Hand-over note after the visit to the hobby brand. They sell radio-control parts under their own name and have them made under contract. Builders of heavy model cars and small robot arms need more steering force in the room they already have. The brand wants a standard-size, high-voltage metal gear servo, 20,000 a year.

What it must do:
- Stall torque 3.43 N m on 8.4 V and 2.65 N m on 6.0 V, for moments only.
- 60 degrees in 0.12 s (500 degrees/s) on 8.4 V, and in 0.14 s on 6.0 V. Short moves, reversing all the time.
- Carry 3.4 kg for good on a horn arm of about 25 mm, some 0.86 N m, drawing about 14 W at full speed.
- Turn 90 degrees each way. A faulty signal must never drive it past 105.
- Work from 0 to 55 °C, in dry use.

What it must fit:
- A frame opening of 41 x 20.5 mm; four screws on 49.4 x 10 mm, in rubber grommets with a 4.6 mm neck.
- Shaft 10.1 mm from the middle of that pattern, toward the lead. 25-tooth spline, 5.9 mm across, with an M3 horn screw. One horn goes loose in the bag.
- At most 31 mm below the mounting face, and 19 mm above it to the shaft's end.
- At most 80 g without the horn.
- Supply 6.0 to 8.4 V; command pulses of 3 to 5 V, neutral at 1520 microseconds. At least 250 mm of lead, ending in a three-way socket at 2.54 mm pitch for 0.64 mm square pins.

Builders must reach the gears with a screwdriver.

We have the usual shop for small drives: presses, die casting, moulding, machining, gear cutting, turning, sheet metal and electronics assembly. Heat treatment, plating, forgings, profiles, sintered parts, motors, bearings and fasteners come from outside.

---

**What the shaft asks of the motor**

500 degrees/s is 83 rpm, and a motor that fits a 20 mm case makes its power near 30,000 rpm. So I need a reduction of about 330. The body can be 40.2 x 20.1 mm in the 41 x 20.5 opening, which leaves room for a motor 17 mm across and 18 long, standing upright.

I choose a coreless motor. Rotor inertia counts 330² = 109,000 times at the output, and this servo reverses all the time, so a light copper cup beats an iron rotor. The winding gives 34,000 rpm and 18.7 mN m at 8 A on 8.4 V. I hold the current to 6.8 A: 18.7 x 6.8/8 = 15.9 mN m, and 15.9 x 330 x 0.66 = 3.46 N m, taking 90% for each of four greased meshes. On 6.0 V the free speed is 24,300 rpm, so 60 degrees take 0.136 s before drag.

For lasting load, 1.7 A gives 0.87 N m, draws 8.4 x 1.7 = 14 W at full speed and loses 1.7² x 1.05 ohm = 3.0 W in the winding. That heat shapes the case.

**Four stages on three axes**

Three stages would need 6.9 to 1 each. On a 12-tooth pinion of module 0.3 that means 83 teeth and a 24.9 mm wheel, wider than the case. Module 0.3 is the finest hob I count on here. So there are four stages: 9:52, 12:48, 12:49 and 16:56, together 330 to 1.

Planet stages under the output would be compact, but the shaft stands 10.1 mm off centre. The other half of the case would lie empty, and the shaft's lower end, where I want the position sensor, would be buried. I put spur gears on three axes in line instead: output, centre pin 10.95 mm away, and motor 9.15 mm further. Gears 1 and 3 share the centre pin. Gear 2 runs above the motor on its own pin.

That far pin needs a foot above the motor pinion, so the gear deck carries a small turret that bridges it. A flat wheel on top of the turret would sit 4.3 mm higher and lift the output gear with it. The servo would grow from 44.9 to 49.2 mm, nearly all of the 50 allowed, and gain mass for nothing. Wheel 2 is therefore a hat: its hollow hub covers the turret and its teeth hang low, at gear 1's level.

**Teeth, bearings and stops**

The last mesh carries 3.43 N m / 8.4 mm = 408 N. Over 5.0 mm of face that is about 408/(5.0 x 0.3 x 0.34) = 800 MPa at the pinion's root, at stall. Pinions 1 to 3 and the output gear are case-hardened 16MnCr5; the motor pinion is brass. Wheel 3 sees about 600 MPa, far beyond brass, so it is hardened 42CrMo4, brass plated. Wheel 2 is C45, and wheel 1, with only 12 N on its teeth, is free-cutting steel. Wheels are pressed onto pinions whose teeth are shortened there and key into notches.

The output gear is one piece from sensor slot to spline. At 20,000 a year a cold-forged blank saves turning a 17.5 mm wheel and a 5 mm shaft from one bar; the wheel is then hobbed and the spline cut. Its neck, 5.1 mm outside and 3 mm inside, sees 150 MPa in torsion at stall.

It runs in a 686 bearing above and a 685 below, 13.95 mm apart, with the wheel midway. The tooth force along the line of action is 434 N, so 217 N falls on each. The link adds to that, and I come back to it in the check.

A 2 mm hardened pin through the output wheel, at 6.5 mm radius, stops the travel at 95 degrees. It stands out of both faces and meets cupped lugs in the deck and in the top cover, so that the two share 3430/6.5 = 528 N.

**Getting rid of 3 watts**

A nylon wall 1.5 mm thick round the motor would add about 20 K: 0.0015/(0.3 x 0.00075) x 3 W. So the middle case is aluminium 6063. I extrude it rather than die cast it: 1 degree of draft over the 14.1 mm seat would open its diameter by 0.5 mm, while the extruded seat is 17.1 mm throughout and leaves 0.05 mm for paste, once it is reamed, which the model doesn't call for yet. An all-aluminium case loses on mass: some 11 g of nylon would become 22 g and bring the servo to about 82 g.

Top cover, gear deck and bottom cover are PA6-GF30, moulded. I don't trust a mould to hold gear centres to 0.03 mm. The bearing and pin seats are milled in one set-up with the register that joins deck and cover; the deck is placed by its motor pilot bore, which sets the first centre distance. The pins sit in brass, which spreads their load over the nylon.

The cover carries the tabs, 3.9 mm thick and gusseted, with 4.6 mm holes that open outward for the grommets. The horn is moulded too, with five holes in each arm, from 13.6 to 25.6 mm.

**Sensing and wiring**

The servo must know its angle at switch-on, so the sensor reads the output itself. A magnet and chip would not wear, but need a second board under the shaft. I take a 5 kilohm potentiometer, screwed under the deck and turned by an acetal coupling that is tight at both ends.

The board lies in the bottom cover, soldered to the motor's tags. It has a MOSFET bridge, a shunt and a thermistor, and cuts the current back after 0.6 s of stall or when hot. Three sensor wires lie in a loop and end in a keyed plug. No wire crosses the moving joint. The flat lead leaves through a notch that squeezes a rubber relief onto it.

**Assembly and repair**

Everything builds on the deck. Inserts and bearing go in first. Gear 1 is lowered 1.6 mm off its axis and slid under the turret's cap, and the centre pin follows. Sensor and motor come from below; output gear, far pin, gear 2 and gear 3 from above. After greasing, the cover goes straight down. Then follow middle case, board, strain relief and bottom cover, and four 1.7 x 30 screws from below clamp the stack. With those out, the cover lifts off the gears and nothing needs unsoldering.

**Check against the brief**

- Stall torque: 3.46 N m calculated on 8.4 V, and about 2.7 on 6.0 V after losses in lead and bridge. To be tested, since both rest on 66% in the gears.
- Speed: 0.12 s needs 27,500 of the 34,000 rpm. On 6.0 V I expect 0.139 s against 0.14, which is thin and leaves out the run-up, still to be worked out. To be tested. Life under constant reversing isn't shown: the teeth's fatigue must be calculated, and the makers asked about brushes and potentiometer.
- Lasting load: 3.4 kg at 25.6 mm is 0.85 N m, within the 0.87 available at about 14 W. The outside is about 6,300 mm², so the winding's 3 W alone warms it some 40 K in still air, and lifting at full speed the gears add (14 - 3) x 0.34 = 3.7 W, which makes some 90 K. At 55 °C that can't last: the buyer must say how much of the time it lifts, and the cooling must suit that. This is to be tested, and so is running in cold grease at 0 °C. Even at rest on 1.7 A the aluminium would reach 95 °C and burn a finger, so the controller holds a resting arm on no more than the load asks: 0.86/330 = 2.6 mN m takes 1.1 A, 1.3 W and some 17 K. That still makes 72 °C, and on less current the load could sink, so the top label warns of the hot case: the word HOT is cut through its film, 5 mm high, and the black nylon shows in the letters. Whether a warning is enough, the buyer hasn't said yet.
- Travel: met, 90 degrees each way. The stop stands at 95; its strength against a full-speed hit, which the 528 N leaves out, is to be worked out and tested.
- Frame: the hard body fits, 40.2 x 20.1 mm in 41 x 20.5. The rubber boot stands out 7.0 mm at the lead, so the servo is tipped in, lead first. To be tested.
- Screw pattern (49.4 x 10 mm), grommet holes (4.6), shaft position (10.1 toward the lead), spline (25 teeth, 5.9), M3 thread and loose horn: met. Whether the horn's nylon spline bears 3.43 N m must be calculated.
- Height: met, 27.9 of 31 mm below the mounting face with screw heads, and 17.0 of 19 above.
- Mass: not shown. I declare 67 g, which is too low; the pieces add up nearer to 71, and lead and board components must fit in the 9 g left of 80. To be weighed.
- Socket and lead: met, with 2.54 mm pitch and about 300 mm of lead against 250. Supply: open until the board's components are chosen for 8.4 V.
- Signal: the pulses go to the controller, whose software sets the neutral. On 3.3 V its input needs a series resistor and a clamp for 5 V, as a divider would leave too little of a 3 V pulse. To be tested.
- Gears reached with a screwdriver: met, behind four screws.
- 20,000 a year: the processes suit it; not costed.

The weak spot is the bearings. At stall, with the link in the outer hole and pulling the worst way for each, they see about 432 and 298 N against static ratings of 440 and 280. The lower one is then slightly over. In the inner hole it is about 620 and 370 N, well over for either, and repeated stalls there may dent the races. That stays open: before release both must give way to bearings rated above 620 and 370 N. I accept about 1.1 degrees of play at the horn (an estimate), no seals, and no brake: without current only gear friction holds the arm. A robot arm could then drop its load on a hand, so whenever the controller cuts the drive, the bridge's two lower MOSFETs short the motor: 0.86 N m then turns it at 0.86/330/0.0187 x 34,000 = 4,700 rpm at most, and the arm sinks at no more than about 86 degrees/s. Without supply these MOSFETs open, and the arm can still drop. That need is missed. What has to be worked out is a switch on the board that closes by itself when the supply goes, bears the 8.4/1.05 = 8 A of a motor caught at full speed, and stays open under the knocks of a model car. The model below lacks it, and that holds up its release.

design.py (build123d, millimetres) builds the pieces and their assembly, and ends with product, the parts list, where each made piece names the folder of its shop programs. Part 1 of 2:

FILE: design.py
"""Standard-size high-voltage servo: coreless motor, four spur stages, 25-tooth output."""
import math
from collections import namedtuple

from build123d import *


# Case. Heights count from the underside of the bottom cover; y runs along it, toward the lead.
LENGTH, WIDTH, CORNER = 40.2, 20.1, 1.0
CASE_Z, DECK_Z, COVER_Z = 5.4, 21.1, 24.3  # the three seams
DRAFT, CORE_DRAFT = 1.0, 0.6
SCREW_X, SCREW_Y, SCREW_HOLE = 7.6, 17.7, 2.1
SCREW_HEAD_D, SCREW_HEAD = 3.2, 1.41  # pan head of the standard tapping screw
SCREW_D, SCREW_PILOT, CASE_SCREW_L, SENSOR_SCREW_L = 1.7, 1.35, 30, 6
RIM, REBATE, REBATE_R, REGISTER_PLAY = 0.9, 0.8, 1.8, 0.05  # stepped registers at the seams
REGISTER_H, GEAR_REGISTER_H, GEAR_REGISTER_PLAY = 0.6, 0.8, 0.02  # the close one sets the top cover on the deck
LEAD_IN, END_PLAY = 0.3, 0.1

# Axes
OUTPUT_Y, LAST_CENTRES, CENTRES = 10.1, 10.95, 9.15
CENTRE_Y = OUTPUT_Y - LAST_CENTRES
MOTOR_Y = CENTRE_Y - CENTRES
TRAVEL, STOP_ANGLE = 90, 95  # each way: on the widest pulses, and with the stop pin against a lug

# Top cover
TAB_SPAN, TAB_Z, TAB_T, TAB_CORNER = 55.6, 26.5, 3.9, 0.8
MOUNT_X, MOUNT_Y, MOUNT_D, MOUNT_SLOT = 5.0, 24.7, 4.6, 2.0  # the standard-size servo mount, open for rubber grommets
GUSSET_T, GUSSET_H, GUSSET_TIP = 1.2, 2.1, 26.7
SHOULDER_Z, NOSE_Z, ROOF_Z, RIDGE_Z, PLATFORM_Z = 35.3, 36.7, 37.0, 37.5, 37.6
ROOF_W, HEAD_R, NOSE_R, RIDGE_W = 17.6, 9.7, 8.6, 7.4
PLATFORM_Y, PLATFORM_L = -8.5, 12.2
RINGS = ((14.2, 38.2), (11.1, 38.7))  # diameter, top
SHAFT_HOLE, EDGE, BLEND = 6.7, 0.25, 0.2
CEILING_Z, VAULT_Z, VAULT_R, PILOT_TOP = 33.9, 35.7, 7.85, 31.5
GEAR_ROOM_R, INSIDE_FILLET, BOSS_WALL = 9.05, 0.4, 1.5
LABEL_T, LABEL_R = 0.1, 0.7
TOP_LABEL, SIDE_LABEL, SIDE_LABEL_Z = (15.8, 10.9), (33.6, 8.2), 30.6
LETTER_H, LETTER_BRIDGE = 5, 0.6  # the bridge holds the middle of the O
HOT = [(-5.75, 0, 1, LETTER_H), (-4.5, 0, 2, 1), (-3.25, 0, 1, LETTER_H),  # strokes of the warning: x, y, width, height
       (-1.25, 0, 1, LETTER_H), (0, 2, 2, 1), (0, -2, 2, 1), (1.25, 0, 1, LETTER_H),
       (4.5, 2, 3.5, 1), (4.5, 0, 1, LETTER_H)]

# Middle case
CASE_WALL, BEAD_D, BEAD_STEP, PORT_D = 1.3, 1.2, 2.0, 2.4
GROOVES, GROOVE_PITCH, GROOVE_DEPTH = 7, 1.55, 0.35

# Bottom cover, strain relief and board
FLOOR, BOTTOM_WALL, CORNER_BOSS_R = 1.0, 1.4, 2.05
LEAD_Z, CORE_D = 4.65, 1.45
FLANGE, BOOT, BOOT_TIP = (8.6, 4.5), (7.2, 3.6), (6.4, 3.1)  # width, height
NOTCH, NECK = (6.4, 3.1), (6.4, 3.5)  # the notch squeezes the neck's rubber 18% onto the lead
PASSAGE = (3 * CORE_D + 0.05, CORE_D + 0.05)
FLANGE_T, INNER_FLANGE_T, BOOT_L = 1.8, 1.0, 7.0
BOARD_Z, BOARD_T, BOARD_W, BOARD_ENDS, BOARD_NOTCH = 2.3, 0.8, 16.6, (-18.2, 16.4), 2.3
LEAD_PAD_Y, LEAD_PAD_PITCH, LEAD_HOLE = 14.7, 2.2, 1.0
HEADER_AT, HEADER_PITCH, HEADER_HOLE = (5.9, 6.1), 1.25, 0.5  # PicoBlade socket for the potentiometer's plug
HEADER, HEADER_OFFSET, PLUG, PLUG_Z = (3.2, 5.5, 4.2), -0.45, (2.3, 4.3, 4.0), 1.7
LEDGE_Y = 12.0

# Motor, size 1718
MOTOR_D, MOTOR_L, MOTOR_FACE, MOTOR_SHAFT = 17.0, 18.0, 21.4, 1.0
KNURL_RIDGES, KNURL_H, KNURL_SWELL = 8, 0.045, 0.01  # on the shaft's end, where they bite into the pinion
MOTOR_PILOT_D, MOTOR_PILOT_H, MOTOR_SEAT = 6.0, 1.2, 17.1  # the pilot locates it; the seat only takes its heat
MOTOR_PILOT_BORE = MOTOR_PILOT_D + 0.02  # in the deck, whose seats are milled from it
MOTOR_SCREW_X, MOTOR_SCREW_D, MOTOR_SCREW_L, MOTOR_SCREW_Z = 6.0, 1.6, 4, 23.0
MOTOR_TAG_X, MOTOR_TAG_D, MOTOR_TAG_HOLE = 6.3, 0.9, 1.1

# Gear deck
DECK_TOP, DECK_FLOOR, DECK_ROOM_R = COVER_Z + GEAR_REGISTER_H, 23.2, 8.25
TURRET_R, TURRET_CAP_R, TURRET_ROOM_Z, TURRET_WALL_Z = 4.1, 2.65, 25.4, 27.4
GEAR_GAP, GEAR_1_SLIDE = 0.3, 1.6  # gear 1 is lowered beside its place and slides under the turret's cap

# Pins, and their brass inserts (bore, outside, length)
Insert, Pin = namedtuple("Insert", "bore d length"), namedtuple("Pin", "bore play length")
CENTRE_PIN, FAR_PIN = Pin(2.0, 0.02, 15.0), Pin(1.5, 0.03, 9.7)  # plain, and shut in between the floors of their seats
FAR_INSERT = Insert(FAR_PIN.bore, 3.0, 2.5)  # one at each end of the far pin
CENTRE_BUSH, CENTRE_INSERT = Insert(CENTRE_PIN.bore, 6.0, 2.0), Insert(CENTRE_PIN.bore, 5.0, 2.8)  # in deck and cover
SEAT_PRESS, INSERT_PROUD = 0.06, 0.1  # of inserts and bearings in nylon
CENTRE_BUSH_Z, FAR_INSERT_Z, COVER_INSERT_Z = MOTOR_FACE + CENTRE_BUSH.length, 28.9, CEILING_Z - INSERT_PROUD  # their thrust faces

# Gears; backlash is what comes off each tooth
Gear, PRESSURE_ANGLE = namedtuple("Gear", "teeth module shift backlash", defaults=[0.025]), 20
MOTOR_PINION, WHEEL_1 = Gear(9, 0.3, 0.42), Gear(52, 0.3, -0.42)  # the finest hob is module 0.3
PINION_1, WHEEL_2 = Gear(12, 0.3, 0.4), Gear(48, 0.3, 0.13)
PINION_2, WHEEL_3 = Gear(12, 0.3, 0.3), Gear(49, 0.3, -0.3)
PINION_3, OUTPUT_WHEEL = Gear(16, 0.3, 0.3, 0.015), Gear(56, 0.3, 0.22, 0.015)
SPLINE_TEETH, SPLINE_D, SPLINE_ROOT, SPLINE_LAND = 25, 5.9, 5.3, 0.14  # the 25T servo spline
MOTOR_PINION_Z, MOTOR_PINION_L = 22.9, 2.1
WHEEL_1_T, WHEEL_2_T, WHEEL_3_T, OUTPUT_T = 0.8, 1.1, 2.0, 5.0
PINION_1_L, PINION_2_L, PINION_3_L = 2.7, 4.7, 7.5
SEAT_1, SEAT_2, SEAT_3 = 3.8, 3.8, 5.0  # the pinions' teeth are shortened to this where the wheel sits
SERRATION, PRESS, THRUST = 0.2, 0.03, 0.1  # depth of the wheels' notches, interference, pinion proud of its wheel
WHEEL_2_Z, HAT_D, HAT_BORE, HAT_WEB, HAT_H = 24.6, 11.2, 9.0, 2.0, 6.5
TOOTH_CHAMFER, PINION_1_CHAMFER = 0.25, 0.45  # the larger keeps pinion 1 out of the output wheel's teeth through its end play
BORE_CLOSURE = 0.02  # pinions 1 and 3 are reamed so much over, as their bores close when the wheels are pressed on
PINION_3_Z = CENTRE_BUSH_Z + PINION_1_L
WHEEL_3_Z = PINION_3_Z + PINION_3_L - THRUST - WHEEL_3_T

# Output gear, whose wheel lies midway between its bearings (bore, outside, width)
UPPER_BEARING, LOWER_BEARING = (6, 13, 3.5), (5, 11, 3)  # 686 and 685, open
UPPER_BEARING_Z, LOWER_BEARING_Z, SHOULDER_W = CEILING_Z, DECK_FLOOR - LOWER_BEARING[2], 0.8  # pressed in against a shoulder
OUTPUT_Z, SHAFT_END, SHAFT_PLAY, JOURNAL_PLAY = 26.15, 18.5, 0.15, 0.01
COLLAR_D, JOURNAL_TOP, NECK_D, SPLINE_Z, SHAFT_TOP = 6.4, 38.8, 5.1, 40.2, 43.5
LOWER_COLLAR_D, COLLAR_FILLET = 5.6, 0.3
JOURNAL_D, LOWER_JOURNAL_D = UPPER_BEARING[0] - JOURNAL_PLAY, LOWER_BEARING[0] - JOURNAL_PLAY
THREAD_D, THREAD_L, THREAD_MOUTH, TAP_DRILL, TAP_DRILL_L = 3.0, 6.5, 4.0, 2.5, 7.5  # M3, tapped past the horn screw's tip
SLOT_W, SLOT_DEPTH = 1.6, 1.7  # across the shaft's lower end

# End stops: the pin stands out of both faces of the wheel, and meets a cupped lug on the deck and one in the cover
STOP_R, STOP_D, STOP_L, STOP_GRIP = 6.5, 2.0, 10, 0.03
LUG_X, LUG_CUP, LUG_GAP = 5.3, 0.5, 0.2

# Potentiometer and coupling
SENSOR_FACE, SENSOR_D, SENSOR_H, SENSOR_EAR_X, SENSOR_EAR_T = 14.0, 8.8, 4.5, 6.5, 1.0
SENSOR_BUSH_D, SENSOR_BUSH_H, SENSOR_TAG_Y, SENSOR_TAG_Z, SENSOR_TAG_PITCH = 6.0, 1.0, 5.6, 3.5, 1.5
SENSOR_PILOT_L = 5.6
SENSOR_SHAFT_D, SENSOR_SHAFT_L, SENSOR_FLAT, POST_D = 3.0, 2.4, 0.8, 4.0
SENSOR_WIRE, LOOP_X, LOOP_R, LOOP_Y, LOOP_PITCH = 0.6, 4.2, 3.6, 1.5, 0.8  # 35 of wire, stowed in a loop
CUP_D, CUP_H, CUP_GRIP = 5.2, 3.2, 0.025  # tight on the shaft's round and on its flat
TONGUE, RIB_X, RIB_R, RIB_CRUSH = (4.6, 1.5, 1.7), 1.6, 0.35, 0.04  # four crush ribs, each proud of the slot's flank
COUPLING_Z = SENSOR_FACE + SENSOR_BUSH_H + END_PLAY

# Two-arm horn, supplied loose with its screw
HORN_HOLES, HORN_HOLE_R, HORN_PITCH, HORN_HOLE_D = 5, 13.6, 3.0, 1.6
HORN_W, HORN_TIP_R, HORN_ARM_Z, HORN_ARM_T, HORN_H = 12.8, 3.6, 2.8, 2.4, 6.2
HORN_HUB_D, HORN_SOCKET, HORN_WEB, HORN_WELL_D = 9.4, 3.4, 1.0, 8.0
HORN_CROWN, HORN_RAMP, HORN_RAMP_W, HORN_NOTCH_R, HORN_NOTCH_SLOPE = 5.7, 9.3, 2.6, 0.5, 25
HORN_SCREW_L, HORN_GRIP = 6, 0.02  # the socket is tight on the spline

# Socket: three ways at 2.54 for 0.64 square pins
SOCKET_PITCH, SOCKET_W, SOCKET_T, SOCKET_L, SOCKET_COLLAR = 2.54, 7.6, 2.5, 13.4, 4.2
SOCKET_AT, SOCKET_HEADING, SOCKET_ROLL = (78.8, -11.1, 3.8), -38, 43
# The lead's middle core as it lies: x, y, z, and the ribbon's lean from upright
LEAD = [(1, 33, 6.5, 80), (2.5, 39, 6.8, 65), (6.5, 46, 7, 50), (13.5, 53, 7.4, 35), (23, 59.5, 8, 25), (33, 65, 8.5, 15),
        (42.5, 67, 9, 10), (52.5, 65.3, 9, 5), (63.5, 61.2, 8.5, 5), (73.5, 54.8, 8, 5), (81.5, 45.5, 7.3, 0),
        (86.5, 35.7, 6.3, -5), (89, 26.5, 5.3, -10), (88, 18.3, 4.4, -15), (82.3, 11.8, 3.6, -15), (73.5, 9.5, 3, -10),
        (63.5, 10.7, 2.6, -10), (55, 14.6, 2.5, -10), (50, 21.2, 3.2, -15), (48.5, 29.4, 5, -15), (51.3, 37.6, 7.3, -15),
        (57.7, 43, 10, -10), (65.6, 45.4, 12.5, 0), (74.3, 44.7, 14, 5), (83, 40.7, 14, 5), (89.2, 33.3, 13, 0),
        (93.7, 25, 11, -5), (95.7, 16.8, 8.5, -15), (94.3, 9.7, 6, -30)]

UP = (Align.CENTER, Align.CENTER, Align.MIN)
SCREWS = [(x, y) for y in (-SCREW_Y, SCREW_Y) for x in (-SCREW_X, SCREW_X)]


def level(z):
    return Plane.XY.offset(z)


def edges_at(builder, z):
    return builder.edges().filter_by(Plane.XY).filter_by_position(Axis.Z, z - 0.01, z + 0.01)


def polar(r, angle):
    return (r * math.cos(math.radians(angle)), r * math.sin(math.radians(angle)))


def tip_r(gear):
    return gear.module * (gear.teeth / 2 + 1 + gear.shift)


def root_r(gear):
    return tip_r(gear) - 2.25 * gear.module


def base_r(gear):
    return gear.module * gear.teeth / 2 * math.cos(math.radians(PRESSURE_ANGLE))


def half_tooth(gear, r):
    """Half the angle of an involute tooth at radius r."""
    alpha, beta = math.radians(PRESSURE_ANGLE), math.acos(base_r(gear) / max(r, base_r(gear)))
    thick = gear.module * (math.pi / 2 + 2 * gear.shift * math.tan(alpha)) - gear.backlash
    return math.degrees(thick / (gear.module * gear.teeth) + math.tan(alpha) - alpha - math.tan(beta) + beta)


def tooth_gaps(gear):
    """All the gaps of a gear whose first tooth points along +x."""
    pitch, root, start = 360 / gear.teeth, root_r(gear), max(root_r(gear), base_r(gear))
    radii = [start + (tip_r(gear) + 0.01 - start) * share for share in (0, 0.1, 0.3, 0.6, 1)]
    near = [polar(r, half_tooth(gear, r)) for r in radii]
    far = [polar(r, pitch - half_tooth(gear, r)) for r in radii]
    feet = [polar(root, half_tooth(gear, root)), polar(root, pitch - half_tooth(gear, root))]
    with BuildSketch() as gap:
        with BuildLine():
            Spline(near)
            Polyline(near[-1], polar(tip_r(gear) + 0.3, pitch / 2), far[-1])
            Spline(far)
            Polyline(*([near[0], *feet, far[0]] if start > root else feet))
        make_face()
    with BuildSketch() as gaps:
        with PolarLocations(0, gear.teeth):
            add(gap.sketch)
    return gaps.sketch


def wheel_hole(pinion, seat):
    """Corners of a wheel's hole, which is notched for the shortened teeth of its pinion."""
    inner, outer = seat / 2 - SERRATION, (seat - PRESS) / 2
    return [polar(r, k * 360 / pinion.teeth + side * half_tooth(pinion, r))
            for k in range(pinion.teeth) for r, side in ((inner, -1), (outer, -1), (outer, 1), (inner, 1))]


def wheel_hole_face(pinion, seat):
    """The notches' floors are arcs, which centre the wheel on the teeth's tips."""
    corners = wheel_hole(pinion, seat)
    with BuildSketch() as hole:
        with BuildLine():
            for k, (start, end) in enumerate(zip(corners, corners[1:] + corners[:1])):
                if k % 2:
                    RadiusArc(start, end, -math.hypot(*start))
                else:
                    Line(start, end)
        make_face()
    return hole.sketch


def spline_outline(play=0):
    """Corners of the spline, whose teeth are vees with a land at tip and root."""
    pitch, land = 360 / SPLINE_TEETH, math.degrees(SPLINE_LAND / SPLINE_D)
    tip, root = SPLINE_D / 2 + 0.01 + play, SPLINE_ROOT / 2 + play
    return [polar(r, k * pitch + angle) for k in range(SPLINE_TEETH)
            for r, angle in ((root, land - pitch / 2), (tip, -land), (tip, land), (root, pitch / 2 - land))]


def oval(r):
    """The room round the gear train: an end about the output and one about the motor."""
    with BuildSketch() as sketch:
        SlotCenterPoint((0, (OUTPUT_Y + MOTOR_Y) / 2), (0, OUTPUT_Y), 2 * r)
    return sketch.sketch


def register(play=0):
    with BuildSketch() as sketch:
        RectangleRounded(WIDTH - 2 * (RIM + play), LENGTH - 2 * (RIM + play), REBATE_R - play)
    return sketch.sketch


def corner_pads():
    """The four corners of the register, which enter the middle case's rebate."""
    with BuildSketch() as sketch:
        with Locations(*SCREWS):
            Rectangle(2 * CORNER_BOSS_R + 1, 2 * CORNER_BOSS_R + 1)
        add(register(REGISTER_PLAY), mode=Mode.INTERSECT)
    return sketch.sketch


def seat(d, mouth, floor, y):
    """The room for an insert or a bearing of diameter d, from its lead-in at z = mouth to its floor."""
    r, inward = (d - SEAT_PRESS) / 2, math.copysign(LEAD_IN, floor - mouth)
    with BuildPart() as room:
        with BuildSketch(Plane.XZ.offset(-y)):
            Polygon((0, mouth), (r + LEAD_IN / 2, mouth), (r, mouth + inward), (r, floor), (0, floor), align=None)
        revolve(axis=Axis((0, y, 0), (0, 0, 1)))
    return room.part


# The seats that carry the three axes: diameter, mouth, floor, y.
# A mould doesn't hold their centres for module 0.3, so those of a piece are milled in one set-up with its register
COVER_SEATS = [(UPPER_BEARING[1], CEILING_Z, UPPER_BEARING_Z + UPPER_BEARING[2], OUTPUT_Y),
               (CENTRE_INSERT.d, CEILING_Z, COVER_INSERT_Z + CENTRE_INSERT.length, CENTRE_Y),
               (FAR_INSERT.d, CEILING_Z, COVER_INSERT_Z + FAR_INSERT.length, MOTOR_Y)]
DECK_SEATS = [(LOWER_BEARING[1], DECK_FLOOR, LOWER_BEARING_Z, OUTPUT_Y),
              (CENTRE_BUSH.d, DECK_FLOOR, CENTRE_BUSH_Z - CENTRE_BUSH.length, CENTRE_Y),
              (FAR_INSERT.d, FAR_INSERT_Z - INSERT_PROUD, FAR_INSERT_Z - FAR_INSERT.length, MOTOR_Y)]


def stop_lugs(bearing, reach, wheel_y, wheel_r):
    """Two lugs, cupped for the stop pin. They lie between a bearing's way in, the wall at reach, and the room of a wheel."""
    along, across = polar(STOP_R, STOP_ANGLE)
    with BuildSketch() as lugs:
        with Locations((0, OUTPUT_Y + along - LUG_CUP)):
            Rectangle(2 * reach, STOP_R, align=(Align.CENTER, Align.MAX))
        Rectangle(2 * LUG_X, LENGTH, mode=Mode.SUBTRACT)
        with Locations((0, OUTPUT_Y)):
            Circle(bearing[1] / 2 + 0.05, mode=Mode.SUBTRACT)
        with Locations((0, wheel_y)):
            Circle(wheel_r, mode=Mode.SUBTRACT)
        with Locations((-across, OUTPUT_Y + along), (across, OUTPUT_Y + along)):
            Circle(STOP_D / 2 + STOP_GRIP, mode=Mode.SUBTRACT)
    return lugs.sketch


def make_top_cover():
    with BuildPart() as cover:
        # Mounting tabs with their slotted holes
        with BuildSketch(level(TAB_Z)):
            RectangleRounded(WIDTH, TAB_SPAN, TAB_CORNER)
        extrude(amount=TAB_T, taper=DRAFT)
        fillet(cover.edges().group_by(Axis.Z)[-1], BLEND)
        with BuildSketch(level(TAB_Z)):
            with GridLocations(2 * MOUNT_X, 2 * MOUNT_Y, 2, 2):
                Circle(MOUNT_D / 2)
            with GridLocations(2 * MOUNT_X, TAB_SPAN, 2, 2):
                Rectangle(MOUNT_SLOT, MOUNT_D)
        extrude(amount=TAB_T, taper=-DRAFT, mode=Mode.SUBTRACT)
        # Body, and a gusset on each tab
        with BuildSketch(level(TAB_Z)) as plan:
            RectangleRounded(WIDTH, LENGTH, CORNER)
        extrude(amount=SHOULDER_Z - TAB_Z, taper=DRAFT)
        fillet(cover.edges().group_by(Axis.Z)[-1], BLEND)
        extrude(plan.sketch, amount=COVER_Z - TAB_Z)
        with BuildSketch(Plane.YZ):
            foot, top, wall = TAB_Z + TAB_T, TAB_Z + TAB_T + GUSSET_H, LENGTH / 2 - EDGE
            Polygon((-GUSSET_TIP, foot), (GUSSET_TIP, foot), (wall, top), (-wall, top), align=None)
        extrude(amount=GUSSET_T / 2, both=True)
        # Stepped roof: nose, head and label platform, each with a blended edge
        with Locations((0, MOTOR_Y, SHOULDER_Z)):
            Cylinder(NOSE_R, NOSE_Z - SHOULDER_Z, align=UP)
        fillet(cover.edges().group_by(Axis.Z)[-1], BLEND)
        with BuildSketch(level(SHOULDER_Z)):
            with Locations((0, OUTPUT_Y)):
                Circle(HEAD_R)
                Rectangle(ROOF_W, OUTPUT_Y - PLATFORM_Y, align=(Align.CENTER, Align.MAX))
            fillet(vertices().filter_by_position(Axis.Y, 0, OUTPUT_Y - 1), 2 * CORNER)
        extrude(amount=ROOF_Z - SHOULDER_Z, taper=DRAFT)
        fillet(cover.edges().group_by(Axis.Z)[-1], BLEND)
        with BuildSketch(level(SHOULDER_Z)):
            with Locations((0, PLATFORM_Y)):
                Rectangle(ROOF_W, PLATFORM_L)
            fillet(vertices().group_by(Axis.Y)[0], TAB_CORNER)
        extrude(amount=PLATFORM_Z - SHOULDER_Z, taper=DRAFT)
        fillet(cover.edges().group_by(Axis.Z)[-1], BLEND)
        with BuildSketch(level(PLATFORM_Z)):
            with Locations((0, PLATFORM_Y)):
                RectangleRounded(TOP_LABEL[0] + 0.2, TOP_LABEL[1] + 0.2, TAB_CORNER)
        extrude(amount=-LABEL_T, mode=Mode.SUBTRACT)
        with BuildSketch(level(ROOF_Z)):
            with Locations((0, OUTPUT_Y)):
                Rectangle(RIDGE_W, OUTPUT_Y - PLATFORM_Y, align=(Align.CENTER, Align.MAX))
        extrude(amount=RIDGE_Z - ROOF_Z)
        for d, top in RINGS:
            with Locations((0, OUTPUT_Y, ROOF_Z)):
                Cylinder(d / 2, top - ROOF_Z, align=UP)
            chamfer(cover.edges().group_by(Axis.Z)[-1], EDGE / 2)
        # Gear room, and a vault that leaves bosses for the inserts
        extrude(level(COVER_Z) * register(), amount=GEAR_REGISTER_H + END_PLAY, mode=Mode.SUBTRACT)
        extrude(level(COVER_Z) * oval(GEAR_ROOM_R), amount=CEILING_Z - COVER_Z, taper=CORE_DRAFT, mode=Mode.SUBTRACT)
        fillet(edges_at(cover, CEILING_Z), INSIDE_FILLET)
        with BuildSketch(level(CEILING_Z)):
            add(oval(VAULT_R))
            with Locations((0, OUTPUT_Y)):
                Rectangle(WIDTH, UPPER_BEARING[1] + 2 * BOSS_WALL, mode=Mode.SUBTRACT)
            SlotCenterPoint((0, (CENTRE_Y + OUTPUT_Y) / 2), (0, CENTRE_Y), CENTRE_INSERT.d + 2 * BOSS_WALL, mode=Mode.SUBTRACT)
            with Locations((0, MOTOR_Y)):
                Circle(FAR_INSERT.d / 2 + BOSS_WALL, mode=Mode.SUBTRACT)
        extrude(amount=VAULT_Z - CEILING_Z, mode=Mode.SUBTRACT)
        fillet(edges_at(cover, VAULT_Z), INSIDE_FILLET)
        # Seats, the shaft's hole and the stop lugs
        for place in COVER_SEATS:
            add(seat(*place), mode=Mode.SUBTRACT)
        with Locations((0, OUTPUT_Y, UPPER_BEARING_Z)):
            Cylinder(UPPER_BEARING[1] / 2 - 1.5 * SHOULDER_W, UPPER_BEARING[2] + LUG_GAP, align=UP, mode=Mode.SUBTRACT)
            Cylinder(SHAFT_HOLE / 2, SHAFT_TOP - UPPER_BEARING_Z, align=UP, mode=Mode.SUBTRACT)
        lug_z, lugs = OUTPUT_Z + OUTPUT_T + SHAFT_PLAY + LUG_GAP, stop_lugs(UPPER_BEARING, GEAR_ROOM_R, CENTRE_Y, tip_r(WHEEL_3) + GEAR_GAP)
        extrude(level(lug_z) * lugs, amount=CEILING_Z + LEAD_IN - lug_z)
        with Locations(*[(x, y, DECK_TOP) for x, y in SCREWS]):
            Cone(SCREW_PILOT / 2 + 0.04, SCREW_PILOT / 2 - 0.03, PILOT_TOP - DECK_TOP, align=UP, mode=Mode.SUBTRACT)
    return cover.part


def pinion_room():
    """The bore that takes the motor's pilot and runs on up under the turret's cap."""
    r = MOTOR_PILOT_BORE / 2
    with BuildPart() as room:
        with BuildSketch(Plane.XZ.offset(-MOTOR_Y)):
            Polygon((0, MOTOR_FACE), (r + LEAD_IN, MOTOR_FACE), (r, MOTOR_FACE + LEAD_IN), (r, DECK_FLOOR), (r - 0.12, TURRET_ROOM_Z),
                    (0, TURRET_ROOM_Z), align=None)
        revolve(axis=Axis((0, MOTOR_Y, 0), (0, 0, 1)))
    return room.part


def make_gear_deck():
    turret_top, boss_z = FAR_INSERT_Z - INSERT_PROUD, LOWER_BEARING_Z - LEAD_IN - FLOOR
    gear_1_reach = tip_r(WHEEL_1) + GEAR_GAP
    with BuildPart() as deck:
        with BuildSketch(level(DECK_Z)):
            RectangleRounded(WIDTH, LENGTH, CORNER)
        extrude(amount=COVER_Z - DECK_Z, taper=CORE_DRAFT)
        extrude(level(COVER_Z) * register(GEAR_REGISTER_PLAY), amount=GEAR_REGISTER_H)
        chamfer(deck.edges().group_by(Axis.Z)[-1], LEAD_IN)
        extrude(level(DECK_Z) * corner_pads(), amount=-REGISTER_H)
        # Well for the gears
        extrude(level(DECK_TOP) * oval(DECK_ROOM_R), amount=DECK_FLOOR - DECK_TOP, taper=CORE_DRAFT, mode=Mode.SUBTRACT)
        # Underneath: a pad under the centre bush, the lower bearing's boss, the potentiometer's tower and the motor's recess
        with BuildSketch(level(DECK_Z)):
            SlotCenterPoint((0, (CENTRE_Y + OUTPUT_Y) / 2), (0, CENTRE_Y), CENTRE_BUSH.d + 2 * BOSS_WALL)
        extrude(amount=-REGISTER_H)
        with Locations((0, OUTPUT_Y, boss_z)):
            Cylinder(LOWER_BEARING[1] / 2 + BOSS_WALL, DECK_Z - boss_z, align=UP)
        with BuildSketch(level(DECK_Z)):
            with Locations((0, OUTPUT_Y)):
                Circle(SENSOR_D / 2)
                SlotCenterToCenter(2 * SENSOR_EAR_X, POST_D)
        extrude(amount=SENSOR_FACE - DECK_Z, taper=CORE_DRAFT)
        with Locations((0, MOTOR_Y, DECK_Z - REGISTER_H)):
            Cylinder(MOTOR_D / 2 + END_PLAY, MOTOR_FACE - DECK_Z + REGISTER_H, align=UP, mode=Mode.SUBTRACT)
        with Locations((0, OUTPUT_Y, SENSOR_FACE)):
            Cone(SENSOR_BUSH_D / 2 + 0.04, SENSOR_BUSH_D / 2 - 0.03, LOWER_BEARING_Z - SENSOR_FACE, align=UP, mode=Mode.SUBTRACT)
            Cone(SENSOR_BUSH_D / 2 + LEAD_IN, SENSOR_BUSH_D / 2, LEAD_IN, align=UP, mode=Mode.SUBTRACT)
            with GridLocations(2 * SENSOR_EAR_X, 0, 2, 1):
                Cone(SCREW_PILOT / 2 + 0.03, SCREW_PILOT / 2 - 0.03, SENSOR_PILOT_L, align=UP, mode=Mode.SUBTRACT)
        # Turret over the motor pinion, open toward gear 1
        with BuildSketch(level(DECK_FLOOR)):
            with Locations((0, MOTOR_Y)):
                Circle(TURRET_R)
            with Locations((0, CENTRE_Y)):
                Rectangle(WIDTH, 2 * gear_1_reach, mode=Mode.SUBTRACT)
        extrude(amount=TURRET_WALL_Z - DECK_FLOOR, taper=DRAFT)
        fillet(edges_at(deck, DECK_FLOOR).filter_by(lambda edge: (edge.center() - (0, MOTOR_Y, DECK_FLOOR)).length < TURRET_R + 0.1), EDGE)
        with Locations((0, MOTOR_Y, TURRET_ROOM_Z)):
            Cone(TURRET_CAP_R, TURRET_CAP_R - 0.05, turret_top - TURRET_ROOM_Z, align=UP)
        add(pinion_room(), mode=Mode.SUBTRACT)
        # Seats, stop lugs and screw holes
        for place in DECK_SEATS:
            add(seat(*place), mode=Mode.SUBTRACT)
        with Locations((0, OUTPUT_Y, LOWER_BEARING_Z - LEAD_IN)):
            Cylinder(LOWER_BEARING[1] / 2 - SHOULDER_W, LEAD_IN, align=UP, mode=Mode.SUBTRACT)
        lug_z, lugs = OUTPUT_Z - LUG_GAP, stop_lugs(LOWER_BEARING, GEAR_ROOM_R - GEAR_GAP, CENTRE_Y + GEAR_1_SLIDE, gear_1_reach)
        extrude(level(lug_z) * lugs, amount=DECK_FLOOR - LEAD_IN - lug_z)
        with Locations((-MOTOR_SCREW_X, MOTOR_Y, DECK_FLOOR + EDGE), (MOTOR_SCREW_X, MOTOR_Y, DECK_FLOOR + EDGE)):
            CounterBoreHole(MOTOR_SCREW_D / 2 + 0.15, MOTOR_SCREW_D + 0.15, DECK_FLOOR + EDGE - MOTOR_SCREW_Z, depth=DECK_TOP - MOTOR_FACE)
        with Locations(*[(x, y, DECK_Z - REGISTER_H) for x, y in SCREWS]):
            Cone(SCREW_HOLE / 2 + 0.045, SCREW_HOLE / 2, DECK_TOP - DECK_Z + REGISTER_H, align=UP, mode=Mode.SUBTRACT)
    return deck.part


def case_section(seat=MOTOR_SEAT):
    """The extruded section: a round seat for the motor, a room for the electrics, and four screw channels."""
    with BuildSketch() as section:
        RectangleRounded(WIDTH, LENGTH, CORNER)
        with BuildSketch(mode=Mode.SUBTRACT) as room:
            with Locations((0, LENGTH / 2 - CASE_WALL)):
                Rectangle(WIDTH - 2 * CASE_WALL, LENGTH / 2 - CASE_WALL - MOTOR_Y, align=(Align.CENTER, Align.MAX))
            with Locations((0, MOTOR_Y)):
                Circle(MOTOR_D / 2 + CASE_WALL, mode=Mode.SUBTRACT)
            fillet(room.vertices(), PORT_D / 2)
            with GridLocations(WIDTH - 2 * CASE_WALL, 2 * (SCREW_Y - BEAD_STEP), 2, 2):
                Circle(BEAD_D / 2, mode=Mode.SUBTRACT)
            with GridLocations(2 * (SCREW_X - BEAD_STEP), LENGTH - 2 * CASE_WALL, 2, 2):
                Circle(BEAD_D / 2, mode=Mode.SUBTRACT)
        with BuildSketch(mode=Mode.SUBTRACT):
            with Locations((0, MOTOR_Y)):
                Circle(seat / 2)
            for x, y in SCREWS[:2]:
                SlotCenterPoint((x / 2, (y + MOTOR_Y) / 2), (x, y), PORT_D)
    return section.sketch


GROOVE_ZS = [(CASE_Z + DECK_Z) / 2 + (k - (GROOVES - 1) / 2) * GROOVE_PITCH for k in range(GROOVES)]


def make_middle_case():
    with BuildPart() as case:
        extrude(level(CASE_Z) * case_section(), amount=DECK_Z - CASE_Z)
        extrude(level(CASE_Z) * register(), amount=REBATE, mode=Mode.SUBTRACT)
        extrude(level(DECK_Z) * register(), amount=-REBATE, mode=Mode.SUBTRACT)
        with Locations((0, LENGTH / 2, CASE_Z)):
            Box(NOTCH[0], 2 * CASE_WALL, REBATE, align=UP, mode=Mode.SUBTRACT)
        # Cooling grooves, cut bright after anodising
        with BuildSketch(Plane.XZ):
            with Locations(*[(side * WIDTH / 2, z) for side in (-1, 1) for z in GROOVE_ZS]):
                RegularPolygon(GROOVE_DEPTH, 4)
        extrude(amount=LENGTH, both=True, mode=Mode.SUBTRACT)
    return case.part


def lead_notch():
    """The notch in the bottom cover's end wall that traps the strain relief."""
    with BuildSketch(Plane.XZ.offset(-LENGTH / 2)) as notch:
        with Locations((0, LEAD_Z - NOTCH[1] / 2)):
            Trapezoid(NOTCH[0] + 0.35, NOTCH[1], 93, align=(Align.CENTER, Align.MIN))
    return notch.sketch


def make_bottom_cover():
    with BuildPart() as cover:
        with BuildSketch(level(CASE_Z)):
            RectangleRounded(WIDTH, LENGTH, CORNER)
        extrude(amount=-CASE_Z, taper=DRAFT)
        fillet(cover.edges().group_by(Axis.Z)[0], 2 * EDGE)
        extrude(level(CASE_Z) * corner_pads(), amount=REGISTER_H)
        # Room for the board between four screw bosses
        with BuildSketch(level(CASE_Z + REGISTER_H)) as room:
            Rectangle(WIDTH - 2 * BOTTOM_WALL, LENGTH - 2 * BOTTOM_WALL)
            with Locations(*[(x + math.copysign(CORNER_BOSS_R, x), y + math.copysign(CORNER_BOSS_R, y)) for x, y in SCREWS]):
                RectangleRounded(4 * CORNER_BOSS_R, 4 * CORNER_BOSS_R, CORNER_BOSS_R, mode=Mode.SUBTRACT)
        extrude(amount=FLOOR - CASE_Z - REGISTER_H, taper=CORE_DRAFT, mode=Mode.SUBTRACT)
        fillet(edges_at(cover, FLOOR), INSIDE_FILLET)
        with Locations(*[(side * BOARD_W / 2, LEDGE_Y, FLOOR) for side in (-1, 1)]):
            Box(BOTTOM_WALL, FLOOR, BOARD_Z - END_PLAY - FLOOR, align=UP)
        extrude(lead_notch(), amount=2 * BOTTOM_WALL, both=True, mode=Mode.SUBTRACT)
        with Locations(*SCREWS):
            Cone(SCREW_HOLE / 2, SCREW_HOLE / 2 + 0.06, CASE_Z + REGISTER_H, align=UP, mode=Mode.SUBTRACT)
    return cover.part


def make_strain_relief():
    """Its origin lies on the lead's axis, in the end face of the case."""
    def across(y):
        return Plane.XZ.offset(-y)
    with BuildPart() as relief:
        with BuildSketch(across(END_PLAY)):
            RectangleRounded(*FLANGE, 1.2)
        extrude(amount=-FLANGE_T)
        fillet(relief.edges().group_by(Axis.Y)[-1], 0.5)
        for y, size in ((FLANGE_T, BOOT), (BOOT_L, BOOT_TIP)):
            with BuildSketch(across(y)):
                RectangleRounded(*size, 1.2)
        loft()
        fillet(relief.edges().group_by(Axis.Y)[-1], EDGE)
        # Neck and inner flange
        inside = -BOTTOM_WALL - END_PLAY
        with BuildSketch(across(inside)):
            RectangleRounded(*NECK, 0.5)
        extrude(amount=inside - END_PLAY)
        with BuildSketch(across(inside)):
            RectangleRounded(*FLANGE, 1.2)
        extrude(amount=INNER_FLANGE_T)
        with BuildSketch(across(0)):
            SlotOverall(*PASSAGE)
        extrude(amount=BOOT_L, both=True, mode=Mode.SUBTRACT)
    return relief.part


def output_profile():
    """Radius and height of the output gear's blank, from the shaft's lower end to the spline's; the wheel's underside is z = 0."""
    tip, neck, spline = tip_r(OUTPUT_WHEEL), NECK_D / 2, SPLINE_D / 2
    end, lower, upper, journal, foot, top = [z - OUTPUT_Z for z in (SHAFT_END, DECK_FLOOR, UPPER_BEARING_Z - SHAFT_PLAY, JOURNAL_TOP, SPLINE_Z, SHAFT_TOP)]
    return [(LOWER_JOURNAL_D / 2 - LEAD_IN, end), (LOWER_JOURNAL_D / 2, end + LEAD_IN), (LOWER_JOURNAL_D / 2, lower),
            (LOWER_COLLAR_D / 2, lower), (LOWER_COLLAR_D / 2, 0), (tip, 0),
            (tip, OUTPUT_T), (COLLAR_D / 2, OUTPUT_T), (COLLAR_D / 2, upper), (JOURNAL_D / 2, upper), (JOURNAL_D / 2, journal),
            (neck, journal + 0.7), (neck, foot - 0.3), (spline, foot + 0.2), (spline, top - 0.5), (spline - 0.5, top)]


def make_output_gear():
    end, top = SHAFT_END - OUTPUT_Z, SHAFT_TOP - OUTPUT_Z
    with BuildPart() as gear:
        with BuildSketch(Plane.XZ):
            Polygon((0, end), *output_profile(), (0, top), align=None)
            fillet([vertices().sort_by_distance(corner)[0] for corner in ((LOWER_COLLAR_D / 2, 0), (COLLAR_D / 2, OUTPUT_T))], COLLAR_FILLET)
        revolve(axis=Axis.Z)
        extrude(tooth_gaps(OUTPUT_WHEEL), amount=OUTPUT_T, dir=(0, 0, 1), mode=Mode.SUBTRACT)
        with BuildSketch(level(top)):
            Circle(COLLAR_D / 2)
            Polygon(*spline_outline(), align=None, mode=Mode.SUBTRACT)
        extrude(amount=SPLINE_Z - SHAFT_TOP - 0.4, mode=Mode.SUBTRACT)
        with Locations((0, 0, top)):
            CounterSinkHole(THREAD_D / 2, THREAD_MOUTH / 2, depth=THREAD_L, counter_sink_angle=90)
            Hole(TAP_DRILL / 2, depth=TAP_DRILL_L)
        with Locations((0, 0, end)):
            Box(LOWER_COLLAR_D, SLOT_W, SLOT_DEPTH, align=UP, mode=Mode.SUBTRACT)
        with Locations((0, STOP_R, 0)):
            Cylinder(STOP_D / 2, OUTPUT_T, align=UP, mode=Mode.SUBTRACT)
    return gear.part


def pinion_profile(gear, length, seat, seat_l, end_chamfer):
    """Radius and height of a pinion's blank; its wheel is pressed on against the step."""
    return [(seat / 2 - 0.1, 0), (seat / 2, 0.1), (seat / 2, seat_l), (tip_r(gear), seat_l),
            (tip_r(gear), length - end_chamfer), (tip_r(gear) - end_chamfer, length)]


PINIONS = {1: (PINION_1, PINION_1_L, SEAT_1, THRUST + WHEEL_1_T, PINION_1_CHAMFER),
           2: (PINION_2, PINION_2_L, SEAT_2, WHEEL_2_Z + HAT_H - FAR_INSERT_Z, TOOTH_CHAMFER),
           3: (PINION_3, PINION_3_L, SEAT_3, THRUST + WHEEL_3_T, TOOTH_CHAMFER)}
PINION_BORES = {1: CENTRE_PIN.bore + BORE_CLOSURE, 2: FAR_PIN.bore, 3: CENTRE_PIN.bore + BORE_CLOSURE}


def pinion(number):
    (gear, length, *_), r = PINIONS[number], PINION_BORES[number] / 2
    with BuildPart() as part:
        with BuildSketch(Plane.XZ):
            Polygon((r, 0), *pinion_profile(*PINIONS[number]), (r, length), align=None)
        revolve(axis=Axis.Z)
        extrude(tooth_gaps(gear), amount=length, dir=(0, 0, 1), mode=Mode.SUBTRACT)
    return part.part


def make_pinion_1():
    return pinion(1)


def make_pinion_2():
    return pinion(2)


def make_pinion_3():
    return pinion(3)


def make_motor_pinion():
    with BuildPart() as part:
        Cylinder(tip_r(MOTOR_PINION), MOTOR_PINION_L, align=UP)
        Hole(MOTOR_SHAFT / 2)
        extrude(tooth_gaps(MOTOR_PINION), amount=MOTOR_PINION_L, dir=(0, 0, 1), mode=Mode.SUBTRACT)
    return part.part


def flat_wheel(gear, thickness, pinion_gear, seat):
    with BuildPart() as wheel:
        with BuildSketch():
            Circle(tip_r(gear))
            add(wheel_hole_face(pinion_gear, seat), mode=Mode.SUBTRACT)
        extrude(amount=thickness)
        extrude(tooth_gaps(gear), amount=thickness, dir=(0, 0, 1), mode=Mode.SUBTRACT)
    return wheel.part


def make_wheel_1():
    return flat_wheel(WHEEL_1, WHEEL_1_T, PINION_1, SEAT_1)


def make_wheel_3():
    return flat_wheel(WHEEL_3, WHEEL_3_T, PINION_3, SEAT_3)


def make_wheel_2():
    """A hat, whose hollow hub covers the deck's turret."""
    with BuildPart() as wheel:
        Cylinder(HAT_D / 2, HAT_H, align=UP)
        chamfer(wheel.edges().group_by(Axis.Z)[-1], 0.3)
        Cylinder(tip_r(WHEEL_2), WHEEL_2_T, align=UP)
        Cylinder(HAT_BORE / 2, HAT_H - HAT_WEB, align=UP, mode=Mode.SUBTRACT)
        extrude(wheel_hole_face(PINION_2, SEAT_2), amount=HAT_H, mode=Mode.SUBTRACT)
        extrude(tooth_gaps(WHEEL_2), amount=WHEEL_2_T, dir=(0, 0, 1), mode=Mode.SUBTRACT)
    return wheel.part


def make_centre_pin():
    return dowel(CENTRE_PIN.bore - CENTRE_PIN.play, CENTRE_PIN.length)


def make_far_pin():
    return dowel(FAR_PIN.bore - FAR_PIN.play, FAR_PIN.length)


def insert_profile(size):
    """Radius and height of an insert's outside."""
    r = size.d / 2
    return [(r - 0.15, 0), (r, 0.15), (r, size.length - 0.15), (r - 0.15, size.length)]


def brass_insert(size):
    # Alike at both ends. The knurl that grips the nylon is left undrawn
    r = size.bore / 2
    with BuildPart() as insert:
        with BuildSketch(Plane.XZ):
            Polygon((r, LEAD_IN / 2), (r + LEAD_IN / 2, 0), *insert_profile(size), (r + LEAD_IN / 2, size.length), (r, size.length - LEAD_IN / 2), align=None)
        revolve(axis=Axis.Z)
    return insert.part


def make_pin_insert():
    return brass_insert(FAR_INSERT)


def make_centre_bush():
    return brass_insert(CENTRE_BUSH)


def make_centre_insert():
    return brass_insert(CENTRE_INSERT)


def make_sensor_coupling():
    """Passes only the turn of the output gear to the potentiometer, and is tight on both."""
    with BuildPart() as coupling:
        Cone(CUP_D / 2, CUP_D / 2 - 0.05, CUP_H, align=UP)
        with Locations((0, 0, CUP_H)):
            Box(*TONGUE, align=UP)
        chamfer(coupling.edges().group_by(Axis.Z)[-1].filter_by(Axis.X), LEAD_IN)
        rib_y, rib_h = SLOT_W / 2 + RIB_CRUSH - RIB_R, TONGUE[2] - LEAD_IN
        with Locations(*[(x, y, CUP_H) for x in (-RIB_X, RIB_X) for y in (-rib_y, rib_y)]):
            Cylinder(RIB_R, rib_h, align=UP)
            with Locations((0, 0, rib_h)):
                Cone(RIB_R, RIB_R - LEAD_IN, LEAD_IN - 0.05, align=UP)
        with BuildSketch():
            Circle(SENSOR_SHAFT_D / 2 - CUP_GRIP)
            with Locations((0, SENSOR_FLAT - CUP_GRIP)):
                Rectangle(CUP_D, CUP_D, align=(Align.CENTER, Align.MIN), mode=Mode.SUBTRACT)
        extrude(amount=SENSOR_SHAFT_L - END_PLAY, mode=Mode.SUBTRACT)
        chamfer(coupling.faces().sort_by(Axis.Z)[0].inner_wires()[0].edges(), LEAD_IN)
    return coupling.part


BOARD_HOLES = {"lead": [(k * LEAD_PAD_PITCH, LEAD_PAD_Y) for k in (-1, 0, 1)],
               "sensor": [(HEADER_AT[0], HEADER_AT[1] + k * HEADER_PITCH) for k in (-1, 0, 1)],
               "motor": [(k * MOTOR_TAG_X, MOTOR_Y) for k in (-1, 1)]}


def board_outline():
    with BuildSketch() as outline:
        with Locations((0, sum(BOARD_ENDS) / 2)):
            Rectangle(BOARD_W, BOARD_ENDS[1] - BOARD_ENDS[0])
        with Locations(*[(x + math.copysign(BOARD_NOTCH, x), y + math.copysign(BOARD_NOTCH, y)) for x, y in SCREWS]):
            RectangleRounded(4 * BOARD_NOTCH, 4 * BOARD_NOTCH, 1.0, mode=Mode.SUBTRACT)
    return outline.sketch


def make_control_board():
    with BuildPart() as board:
        extrude(board_outline(), amount=BOARD_T)
        for name, d in (("lead", LEAD_HOLE), ("sensor", HEADER_HOLE), ("motor", MOTOR_TAG_HOLE)):
            with Locations(*BOARD_HOLES[name]):
                Hole(d / 2)
    return board.part


def label(size):
    with BuildPart() as film:
        with BuildSketch():
            RectangleRounded(*size, LABEL_R)
        extrude(amount=LABEL_T)
    return film.part


def make_top_label():
    """Warns of the hot case: HOT is cut through the film, and the black nylon shows in the letters."""
    with BuildPart() as film:
        add(label(TOP_LABEL))
        with BuildSketch():
            for x, y, width, height in HOT:
                with Locations((x, y)):
                    Rectangle(width, height)
            Rectangle(LETTER_BRIDGE, LETTER_H, mode=Mode.SUBTRACT)
        extrude(amount=LABEL_T, mode=Mode.SUBTRACT)
    return film.part


def make_side_label():
    return label(SIDE_LABEL)

def make_horn():
    arm_top, tip = HORN_ARM_Z + HORN_ARM_T, HORN_HOLE_R + (HORN_HOLES - 1) * HORN_PITCH
    lean = math.degrees(math.acos((HORN_W / 2 - HORN_TIP_R) / tip))
    with BuildPart() as horn:
        with BuildSketch(level(HORN_ARM_Z)):
            root, end = polar(HORN_W / 2, lean), polar(HORN_TIP_R, lean)
            half = [(root[0], -root[1]), (tip + end[0], -end[1]), (tip + end[0], end[1]), root]
            Polygon(*half, *[(-x, -y) for x, y in half], align=None)
            Circle(HORN_W / 2)
            with GridLocations(2 * tip, 0, 2, 1):
                Circle(HORN_TIP_R)
        extrude(amount=HORN_H - HORN_ARM_Z, taper=DRAFT)
        # The crown round the screw runs down to each arm in two ramps
        with BuildSketch(Plane.XZ):
            Polygon((HORN_CROWN, HORN_H), (HORN_RAMP, arm_top), (2 * tip, arm_top), (2 * tip, HORN_H), align=None)
            mirror(about=Plane.YZ)
        extrude(amount=HORN_W, both=True, mode=Mode.SUBTRACT)
        for way in (-1, 1):
            with BuildSketch(level(arm_top)):
                with Locations((way * (HORN_CROWN + HORN_W / 2), 0)):
                    RectangleRounded(HORN_W, HORN_W - 2 * HORN_RAMP_W - 1.2, HORN_NOTCH_R)
            extrude(amount=HORN_H - arm_top, taper=-HORN_NOTCH_SLOPE, mode=Mode.SUBTRACT)
        Cone(HORN_HUB_D / 2 - 0.05, HORN_HUB_D / 2, HORN_ARM_Z, align=UP)
        fillet(edges_at(horn, HORN_ARM_Z).filter_by(lambda edge: edge.is_closed), 2 * INSIDE_FILLET)
        # Socket for the 25T servo spline
        with BuildSketch():
            Polygon(*spline_outline(-HORN_GRIP), align=None)
        extrude(amount=HORN_SOCKET, mode=Mode.SUBTRACT)
        Cone(SPLINE_D / 2 + 0.3, SPLINE_D / 2 - 0.4, 0.7, align=UP, mode=Mode.SUBTRACT)
        with Locations((0, 0, HORN_H)):
            CounterBoreHole(THREAD_D / 2 + 0.1, HORN_WELL_D / 2, HORN_H - HORN_SOCKET - HORN_WEB)
        with Locations(*[(way * (HORN_HOLE_R + k * HORN_PITCH), 0, arm_top) for way in (-1, 1) for k in range(HORN_HOLES)]):
            CounterSinkHole(HORN_HOLE_D / 2, HORN_HOLE_D / 2 + EDGE / 2, counter_sink_angle=90)
    return horn.part


# Bought parts

def make_motor():
    """The can with its magnet, from its face at z = 0 downward."""
    board = MOTOR_FACE - BOARD_Z - BOARD_T
    with BuildPart() as motor:
        with Locations((0, 0, -MOTOR_L)):
            Cylinder(MOTOR_D / 2, MOTOR_L, align=UP)
        chamfer(motor.edges().filter_by(GeomType.CIRCLE), 0.4)
        Cylinder(MOTOR_PILOT_D / 2, MOTOR_PILOT_H, align=UP)
        with Locations(*[(side * MOTOR_TAG_X, 0, -board) for side in (-1, 1)]):
            Cylinder(MOTOR_TAG_D, board - MOTOR_L, align=UP)
            Cylinder(MOTOR_TAG_D / 2, 4 * BOARD_T)
        with Locations((0, 0, 1 - MOTOR_L)):
            Cylinder(MOTOR_SHAFT / 2 + 0.02, MOTOR_L + MOTOR_PILOT_H, align=UP, mode=Mode.SUBTRACT)
        with Locations((0, 0, 2 - MOTOR_L)):
            Cylinder(MOTOR_D / 2 - 0.8, MOTOR_L - 5.5, align=UP, mode=Mode.SUBTRACT)
            with Locations((0, 0, 1.5)):
                Cylinder(MOTOR_D / 2 - 1.8, MOTOR_L - 7, align=UP)
                Cylinder(MOTOR_SHAFT / 2 + 0.02, MOTOR_L - 7, align=UP, mode=Mode.SUBTRACT)
        with GridLocations(2 * MOTOR_SCREW_X, 0, 2, 1):
            Hole(MOTOR_SCREW_D / 2, depth=3)
    return motor.part


def make_motor_rotor():
    """The shaft with its self-supporting copper cup, which turns round the fixed magnet."""
    with BuildPart() as rotor:
        with Locations((0, 0, 2.4 - MOTOR_L)):
            Cylinder(MOTOR_D / 2 - 1.0, MOTOR_L - 6.3, align=UP)
            with Locations((0, 0, 0.8)):
                Cylinder(MOTOR_D / 2 - 1.6, MOTOR_L, align=UP, mode=Mode.SUBTRACT)
        with Locations((0, 0, 1.05 - MOTOR_L)):
            Cylinder(MOTOR_SHAFT / 2, MOTOR_L - 1.05 + MOTOR_PINION_Z + MOTOR_PINION_L - MOTOR_FACE, align=UP)
        with BuildSketch(level(MOTOR_PINION_Z - MOTOR_FACE)):
            Circle((MOTOR_SHAFT + KNURL_SWELL) / 2)
            with PolarLocations(MOTOR_SHAFT / 2, KNURL_RIDGES):
                RegularPolygon(KNURL_H, 4)
        extrude(amount=MOTOR_PINION_L)
    return rotor.part


def make_potentiometer():
    """From its mounting face at z = 0 downward."""
    with BuildPart() as body:
        with Locations((0, 0, -SENSOR_H)):
            Cylinder(SENSOR_D / 2, SENSOR_H, align=UP)
        with BuildSketch():
            SlotCenterToCenter(2 * SENSOR_EAR_X, POST_D)
            with GridLocations(2 * SENSOR_EAR_X, 0, 2, 1):
                Circle(SCREW_HOLE / 2, mode=Mode.SUBTRACT)
        extrude(amount=-SENSOR_EAR_T)
        Cylinder(SENSOR_BUSH_D / 2, SENSOR_BUSH_H, align=UP)
        with Locations(*[(k * SENSOR_TAG_PITCH, -SENSOR_TAG_Y, -SENSOR_TAG_Z) for k in (-1, 0, 1)]):
            Box(0.8, SENSOR_TAG_Y / 2, 0.3, align=(Align.CENTER, Align.MIN, Align.CENTER))
        with Locations((0, 0, 1 - SENSOR_H)):
            Cylinder(SENSOR_SHAFT_D / 2 + 0.02, SENSOR_H, align=UP, mode=Mode.SUBTRACT)
    return body.part


def make_potentiometer_shaft():
    with BuildPart() as shaft:
        with Locations((0, 0, 1 - SENSOR_H)):
            Cylinder(SENSOR_SHAFT_D / 2, SENSOR_H - 1 + SENSOR_BUSH_H + SENSOR_SHAFT_L, align=UP)
        chamfer(shaft.edges().group_by(Axis.Z)[-1], 0.3)
        with Locations((0, SENSOR_FLAT, SENSOR_BUSH_H)):
            Box(SENSOR_SHAFT_D, SENSOR_SHAFT_D, SENSOR_SHAFT_L, align=(Align.CENTER, Align.MIN, Align.MIN), mode=Mode.SUBTRACT)
    return shaft.part


def bearing_ring(size, outer):
    # The outer ring is one with the balls and the cage
    bore, outside, width = size
    split_r = bore / 2 + (outside - bore) / 8
    with BuildPart() as ring:
        Cylinder(outside / 2 if outer else split_r, width, align=UP)
        Hole(split_r + 0.02 if outer else bore / 2)
        if outer:
            with Locations((0, 0, 0), (0, 0, width)):
                Cylinder(outside / 2 - (outside - bore) / 8, 0.3, mode=Mode.SUBTRACT)
    return ring.part


def dowel(d, length, lead_in=LEAD_IN):
    with BuildPart() as pin:
        Cylinder(d / 2, length, align=UP)
        chamfer(pin.edges().filter_by(GeomType.CIRCLE), lead_in)
    return pin.part


def make_stop_pin():
    with BuildPart() as pin:
        add(dowel(STOP_D, STOP_L, STOP_D / 10))
        with Locations((0, 0, STOP_L / 2)):
            Cylinder((STOP_D + STOP_GRIP) / 2, STOP_L / 2)
        with BuildSketch(level(STOP_L / 2)):
            with PolarLocations(STOP_D / 2, 3):
                RegularPolygon(STOP_D / 10, 4)
        extrude(amount=STOP_L / 4, both=True, mode=Mode.SUBTRACT)
    return pin.part


def sensor_plug_outline(play=0):
    """The plug with its key, about the line of its three ways."""
    with BuildSketch() as outline:
        with Locations((HEADER_OFFSET, 0)):
            Rectangle(PLUG[0] + 2 * play, PLUG[1] + 2 * play)
        with Locations((HEADER_OFFSET - PLUG[0] / 2, 0)):
            Rectangle(HEADER[0] - PLUG[0] + 2 * play, HEADER_PITCH + 2 * play)
    return outline.sketch


def make_sensor_socket():
    """Stands on the board at z = 0."""
    with BuildPart() as header:
        with Locations((HEADER_OFFSET, 0)):
            Box(*HEADER, align=UP)
        extrude(level(PLUG_Z) * sensor_plug_outline(0.02), amount=HEADER[2], mode=Mode.SUBTRACT)
        with GridLocations(0, HEADER_PITCH, 1, 3):
            Cylinder(HEADER_HOLE / 2 - 0.05, 2 * BOARD_T, align=(Align.CENTER, Align.CENTER, Align.MAX))
    return header.part


def make_sensor_plug():
    # Its three crimp contacts are left undrawn
    with BuildPart() as plug:
        extrude(sensor_plug_outline(), amount=PLUG[2])
        with Locations(*[(0, k * HEADER_PITCH, PLUG[2]) for k in (-1, 0, 1)]):
            Hole(SENSOR_WIRE / 2 + 0.1, depth=PLUG[2] / 2)
    return plug.part


def pan_screw(d, length, head_d, head_h, point=0):
    with BuildPart() as screw:
        with BuildSketch(Plane.XZ):
            tip = (0.1 * d, point) if point else (0.38 * d, 0.12 * d)
            Polygon((0, -length), (tip[0], -length), (d / 2, tip[1] - length), (d / 2, 0), (head_d / 2, 0), (head_d / 2, head_h), (0, head_h), align=None)
            fillet(vertices().group_by(Axis.Y)[-1].sort_by(Axis.X)[-1], head_h / 2)
        revolve(axis=Axis.Z)
        for plane in (Plane.XZ, Plane.YZ):
            with BuildSketch(plane):
                Polygon((-0.28 * head_d, head_h), (-0.1 * head_d, 0.3 * head_h), (0.1 * head_d, 0.3 * head_h), (0.28 * head_d, head_h), align=None)
            extrude(amount=d / 8, both=True, mode=Mode.SUBTRACT)
    return screw.part


def make_socket_housing():
    """JR servo socket, from its mouth at y = 0 back along +y, latches upward."""
    front = (Align.CENTER, Align.MIN, Align.CENTER)
    ways = [k * SOCKET_PITCH for k in (-1, 0, 1)]
    with BuildPart() as housing:
        Box(SOCKET_W, SOCKET_L, SOCKET_T, align=front)
        chamfer(housing.edges().filter_by(Axis.Y).group_by(Axis.Z)[0], 0.4)
        with Locations((0, SOCKET_L - SOCKET_COLLAR, -0.2)):
            Box(SOCKET_W + 0.3, SOCKET_COLLAR, SOCKET_T + 0.4, align=front)
        for x in ways:
            with Locations((x, 1.0, -0.1)):
                Box(1.8, SOCKET_L, 1.6, align=front, mode=Mode.SUBTRACT)
            for y, size in ((0, 2.1), (0.6, 0.9), (1.0, 0.9)):
                with BuildSketch(Plane.XZ.offset(-y)):
                    with Locations((x, 0)):
                        Rectangle(size, size)
            loft(ruled=True, mode=Mode.SUBTRACT)
        # One window across the full width, with three tongues that each latch a contact
        with BuildSketch(level(0.7)):
            with Locations((0, 6.2)):
                Rectangle(SOCKET_W + 1, 5.2, align=(Align.CENTER, Align.MIN))
            with Locations(*[(x, 6.9) for x in ways]):
                Rectangle(1.2, 5.6, align=(Align.CENTER, Align.MIN), mode=Mode.SUBTRACT)
        extrude(amount=SOCKET_T, mode=Mode.SUBTRACT)
        with Locations(*[(x, 6.9, 0.55) for x in ways]):
            Box(1.2, 0.8, 0.4, align=front)
    return housing.part


def make_socket_contact():
    front = (Align.CENTER, Align.MIN, Align.MIN)
    with BuildPart() as contact:
        with Locations((0, 1.0, -0.9)):
            Box(1.7, 5.85, 1.55, align=front)
            Box(1.7, 11.5, 1.2, align=front)
        with Locations((0, 1.0, -0.5)):
            Box(0.9, 5.6, 0.9, align=front, mode=Mode.SUBTRACT)
    return contact.part


def meshed(gear, angle, mate, toward):
    """The angle at which mate meshes with gear, when that stands at angle and mate lies toward."""
    return toward + 180 + 180 / mate.teeth - (angle - toward) * gear.teeth / mate.teeth


def lead_core(side, socket):
    """One core of the flat lead, from its pad to its contact; side is -1 for brown and 1 for yellow."""
    def lifted(x, y):
        return ["case", [x, y, SCREW_HEAD + LEAD_Z], [0, 1, 0]]
    way = [lifted(side * LEAD_PAD_PITCH, LEAD_PAD_Y), lifted(side * CORE_D, LENGTH / 2 - 1.5), lifted(side * CORE_D, LENGTH / 2 + BOOT_L)]
    ends = [(socket * Pos(side * SOCKET_PITCH, y, -0.1)).position for y in (SOCKET_L + 0.5, SOCKET_L - 2)]
    middle = [Vector(0, LENGTH / 2 + BOOT_L, SCREW_HEAD + LEAD_Z), *(Vector(p[:3]) for p in LEAD), (socket * Pos(0, SOCKET_L, 0)).position]
    for before, here, after, (*_, lean) in zip(middle, middle[1:], middle[2:], LEAD):
        along = (after - before).normalized()
        left = Vector(0, 0, 1).cross(along).normalized()
        upright, leftward = polar(-side * CORE_D, lean)
        way.append(["case", list(here + along.cross(left) * upright + left * leftward), list(along)])
    return way + [["case", list(end), list((ends[1] - ends[0]).normalized())] for end in ends]
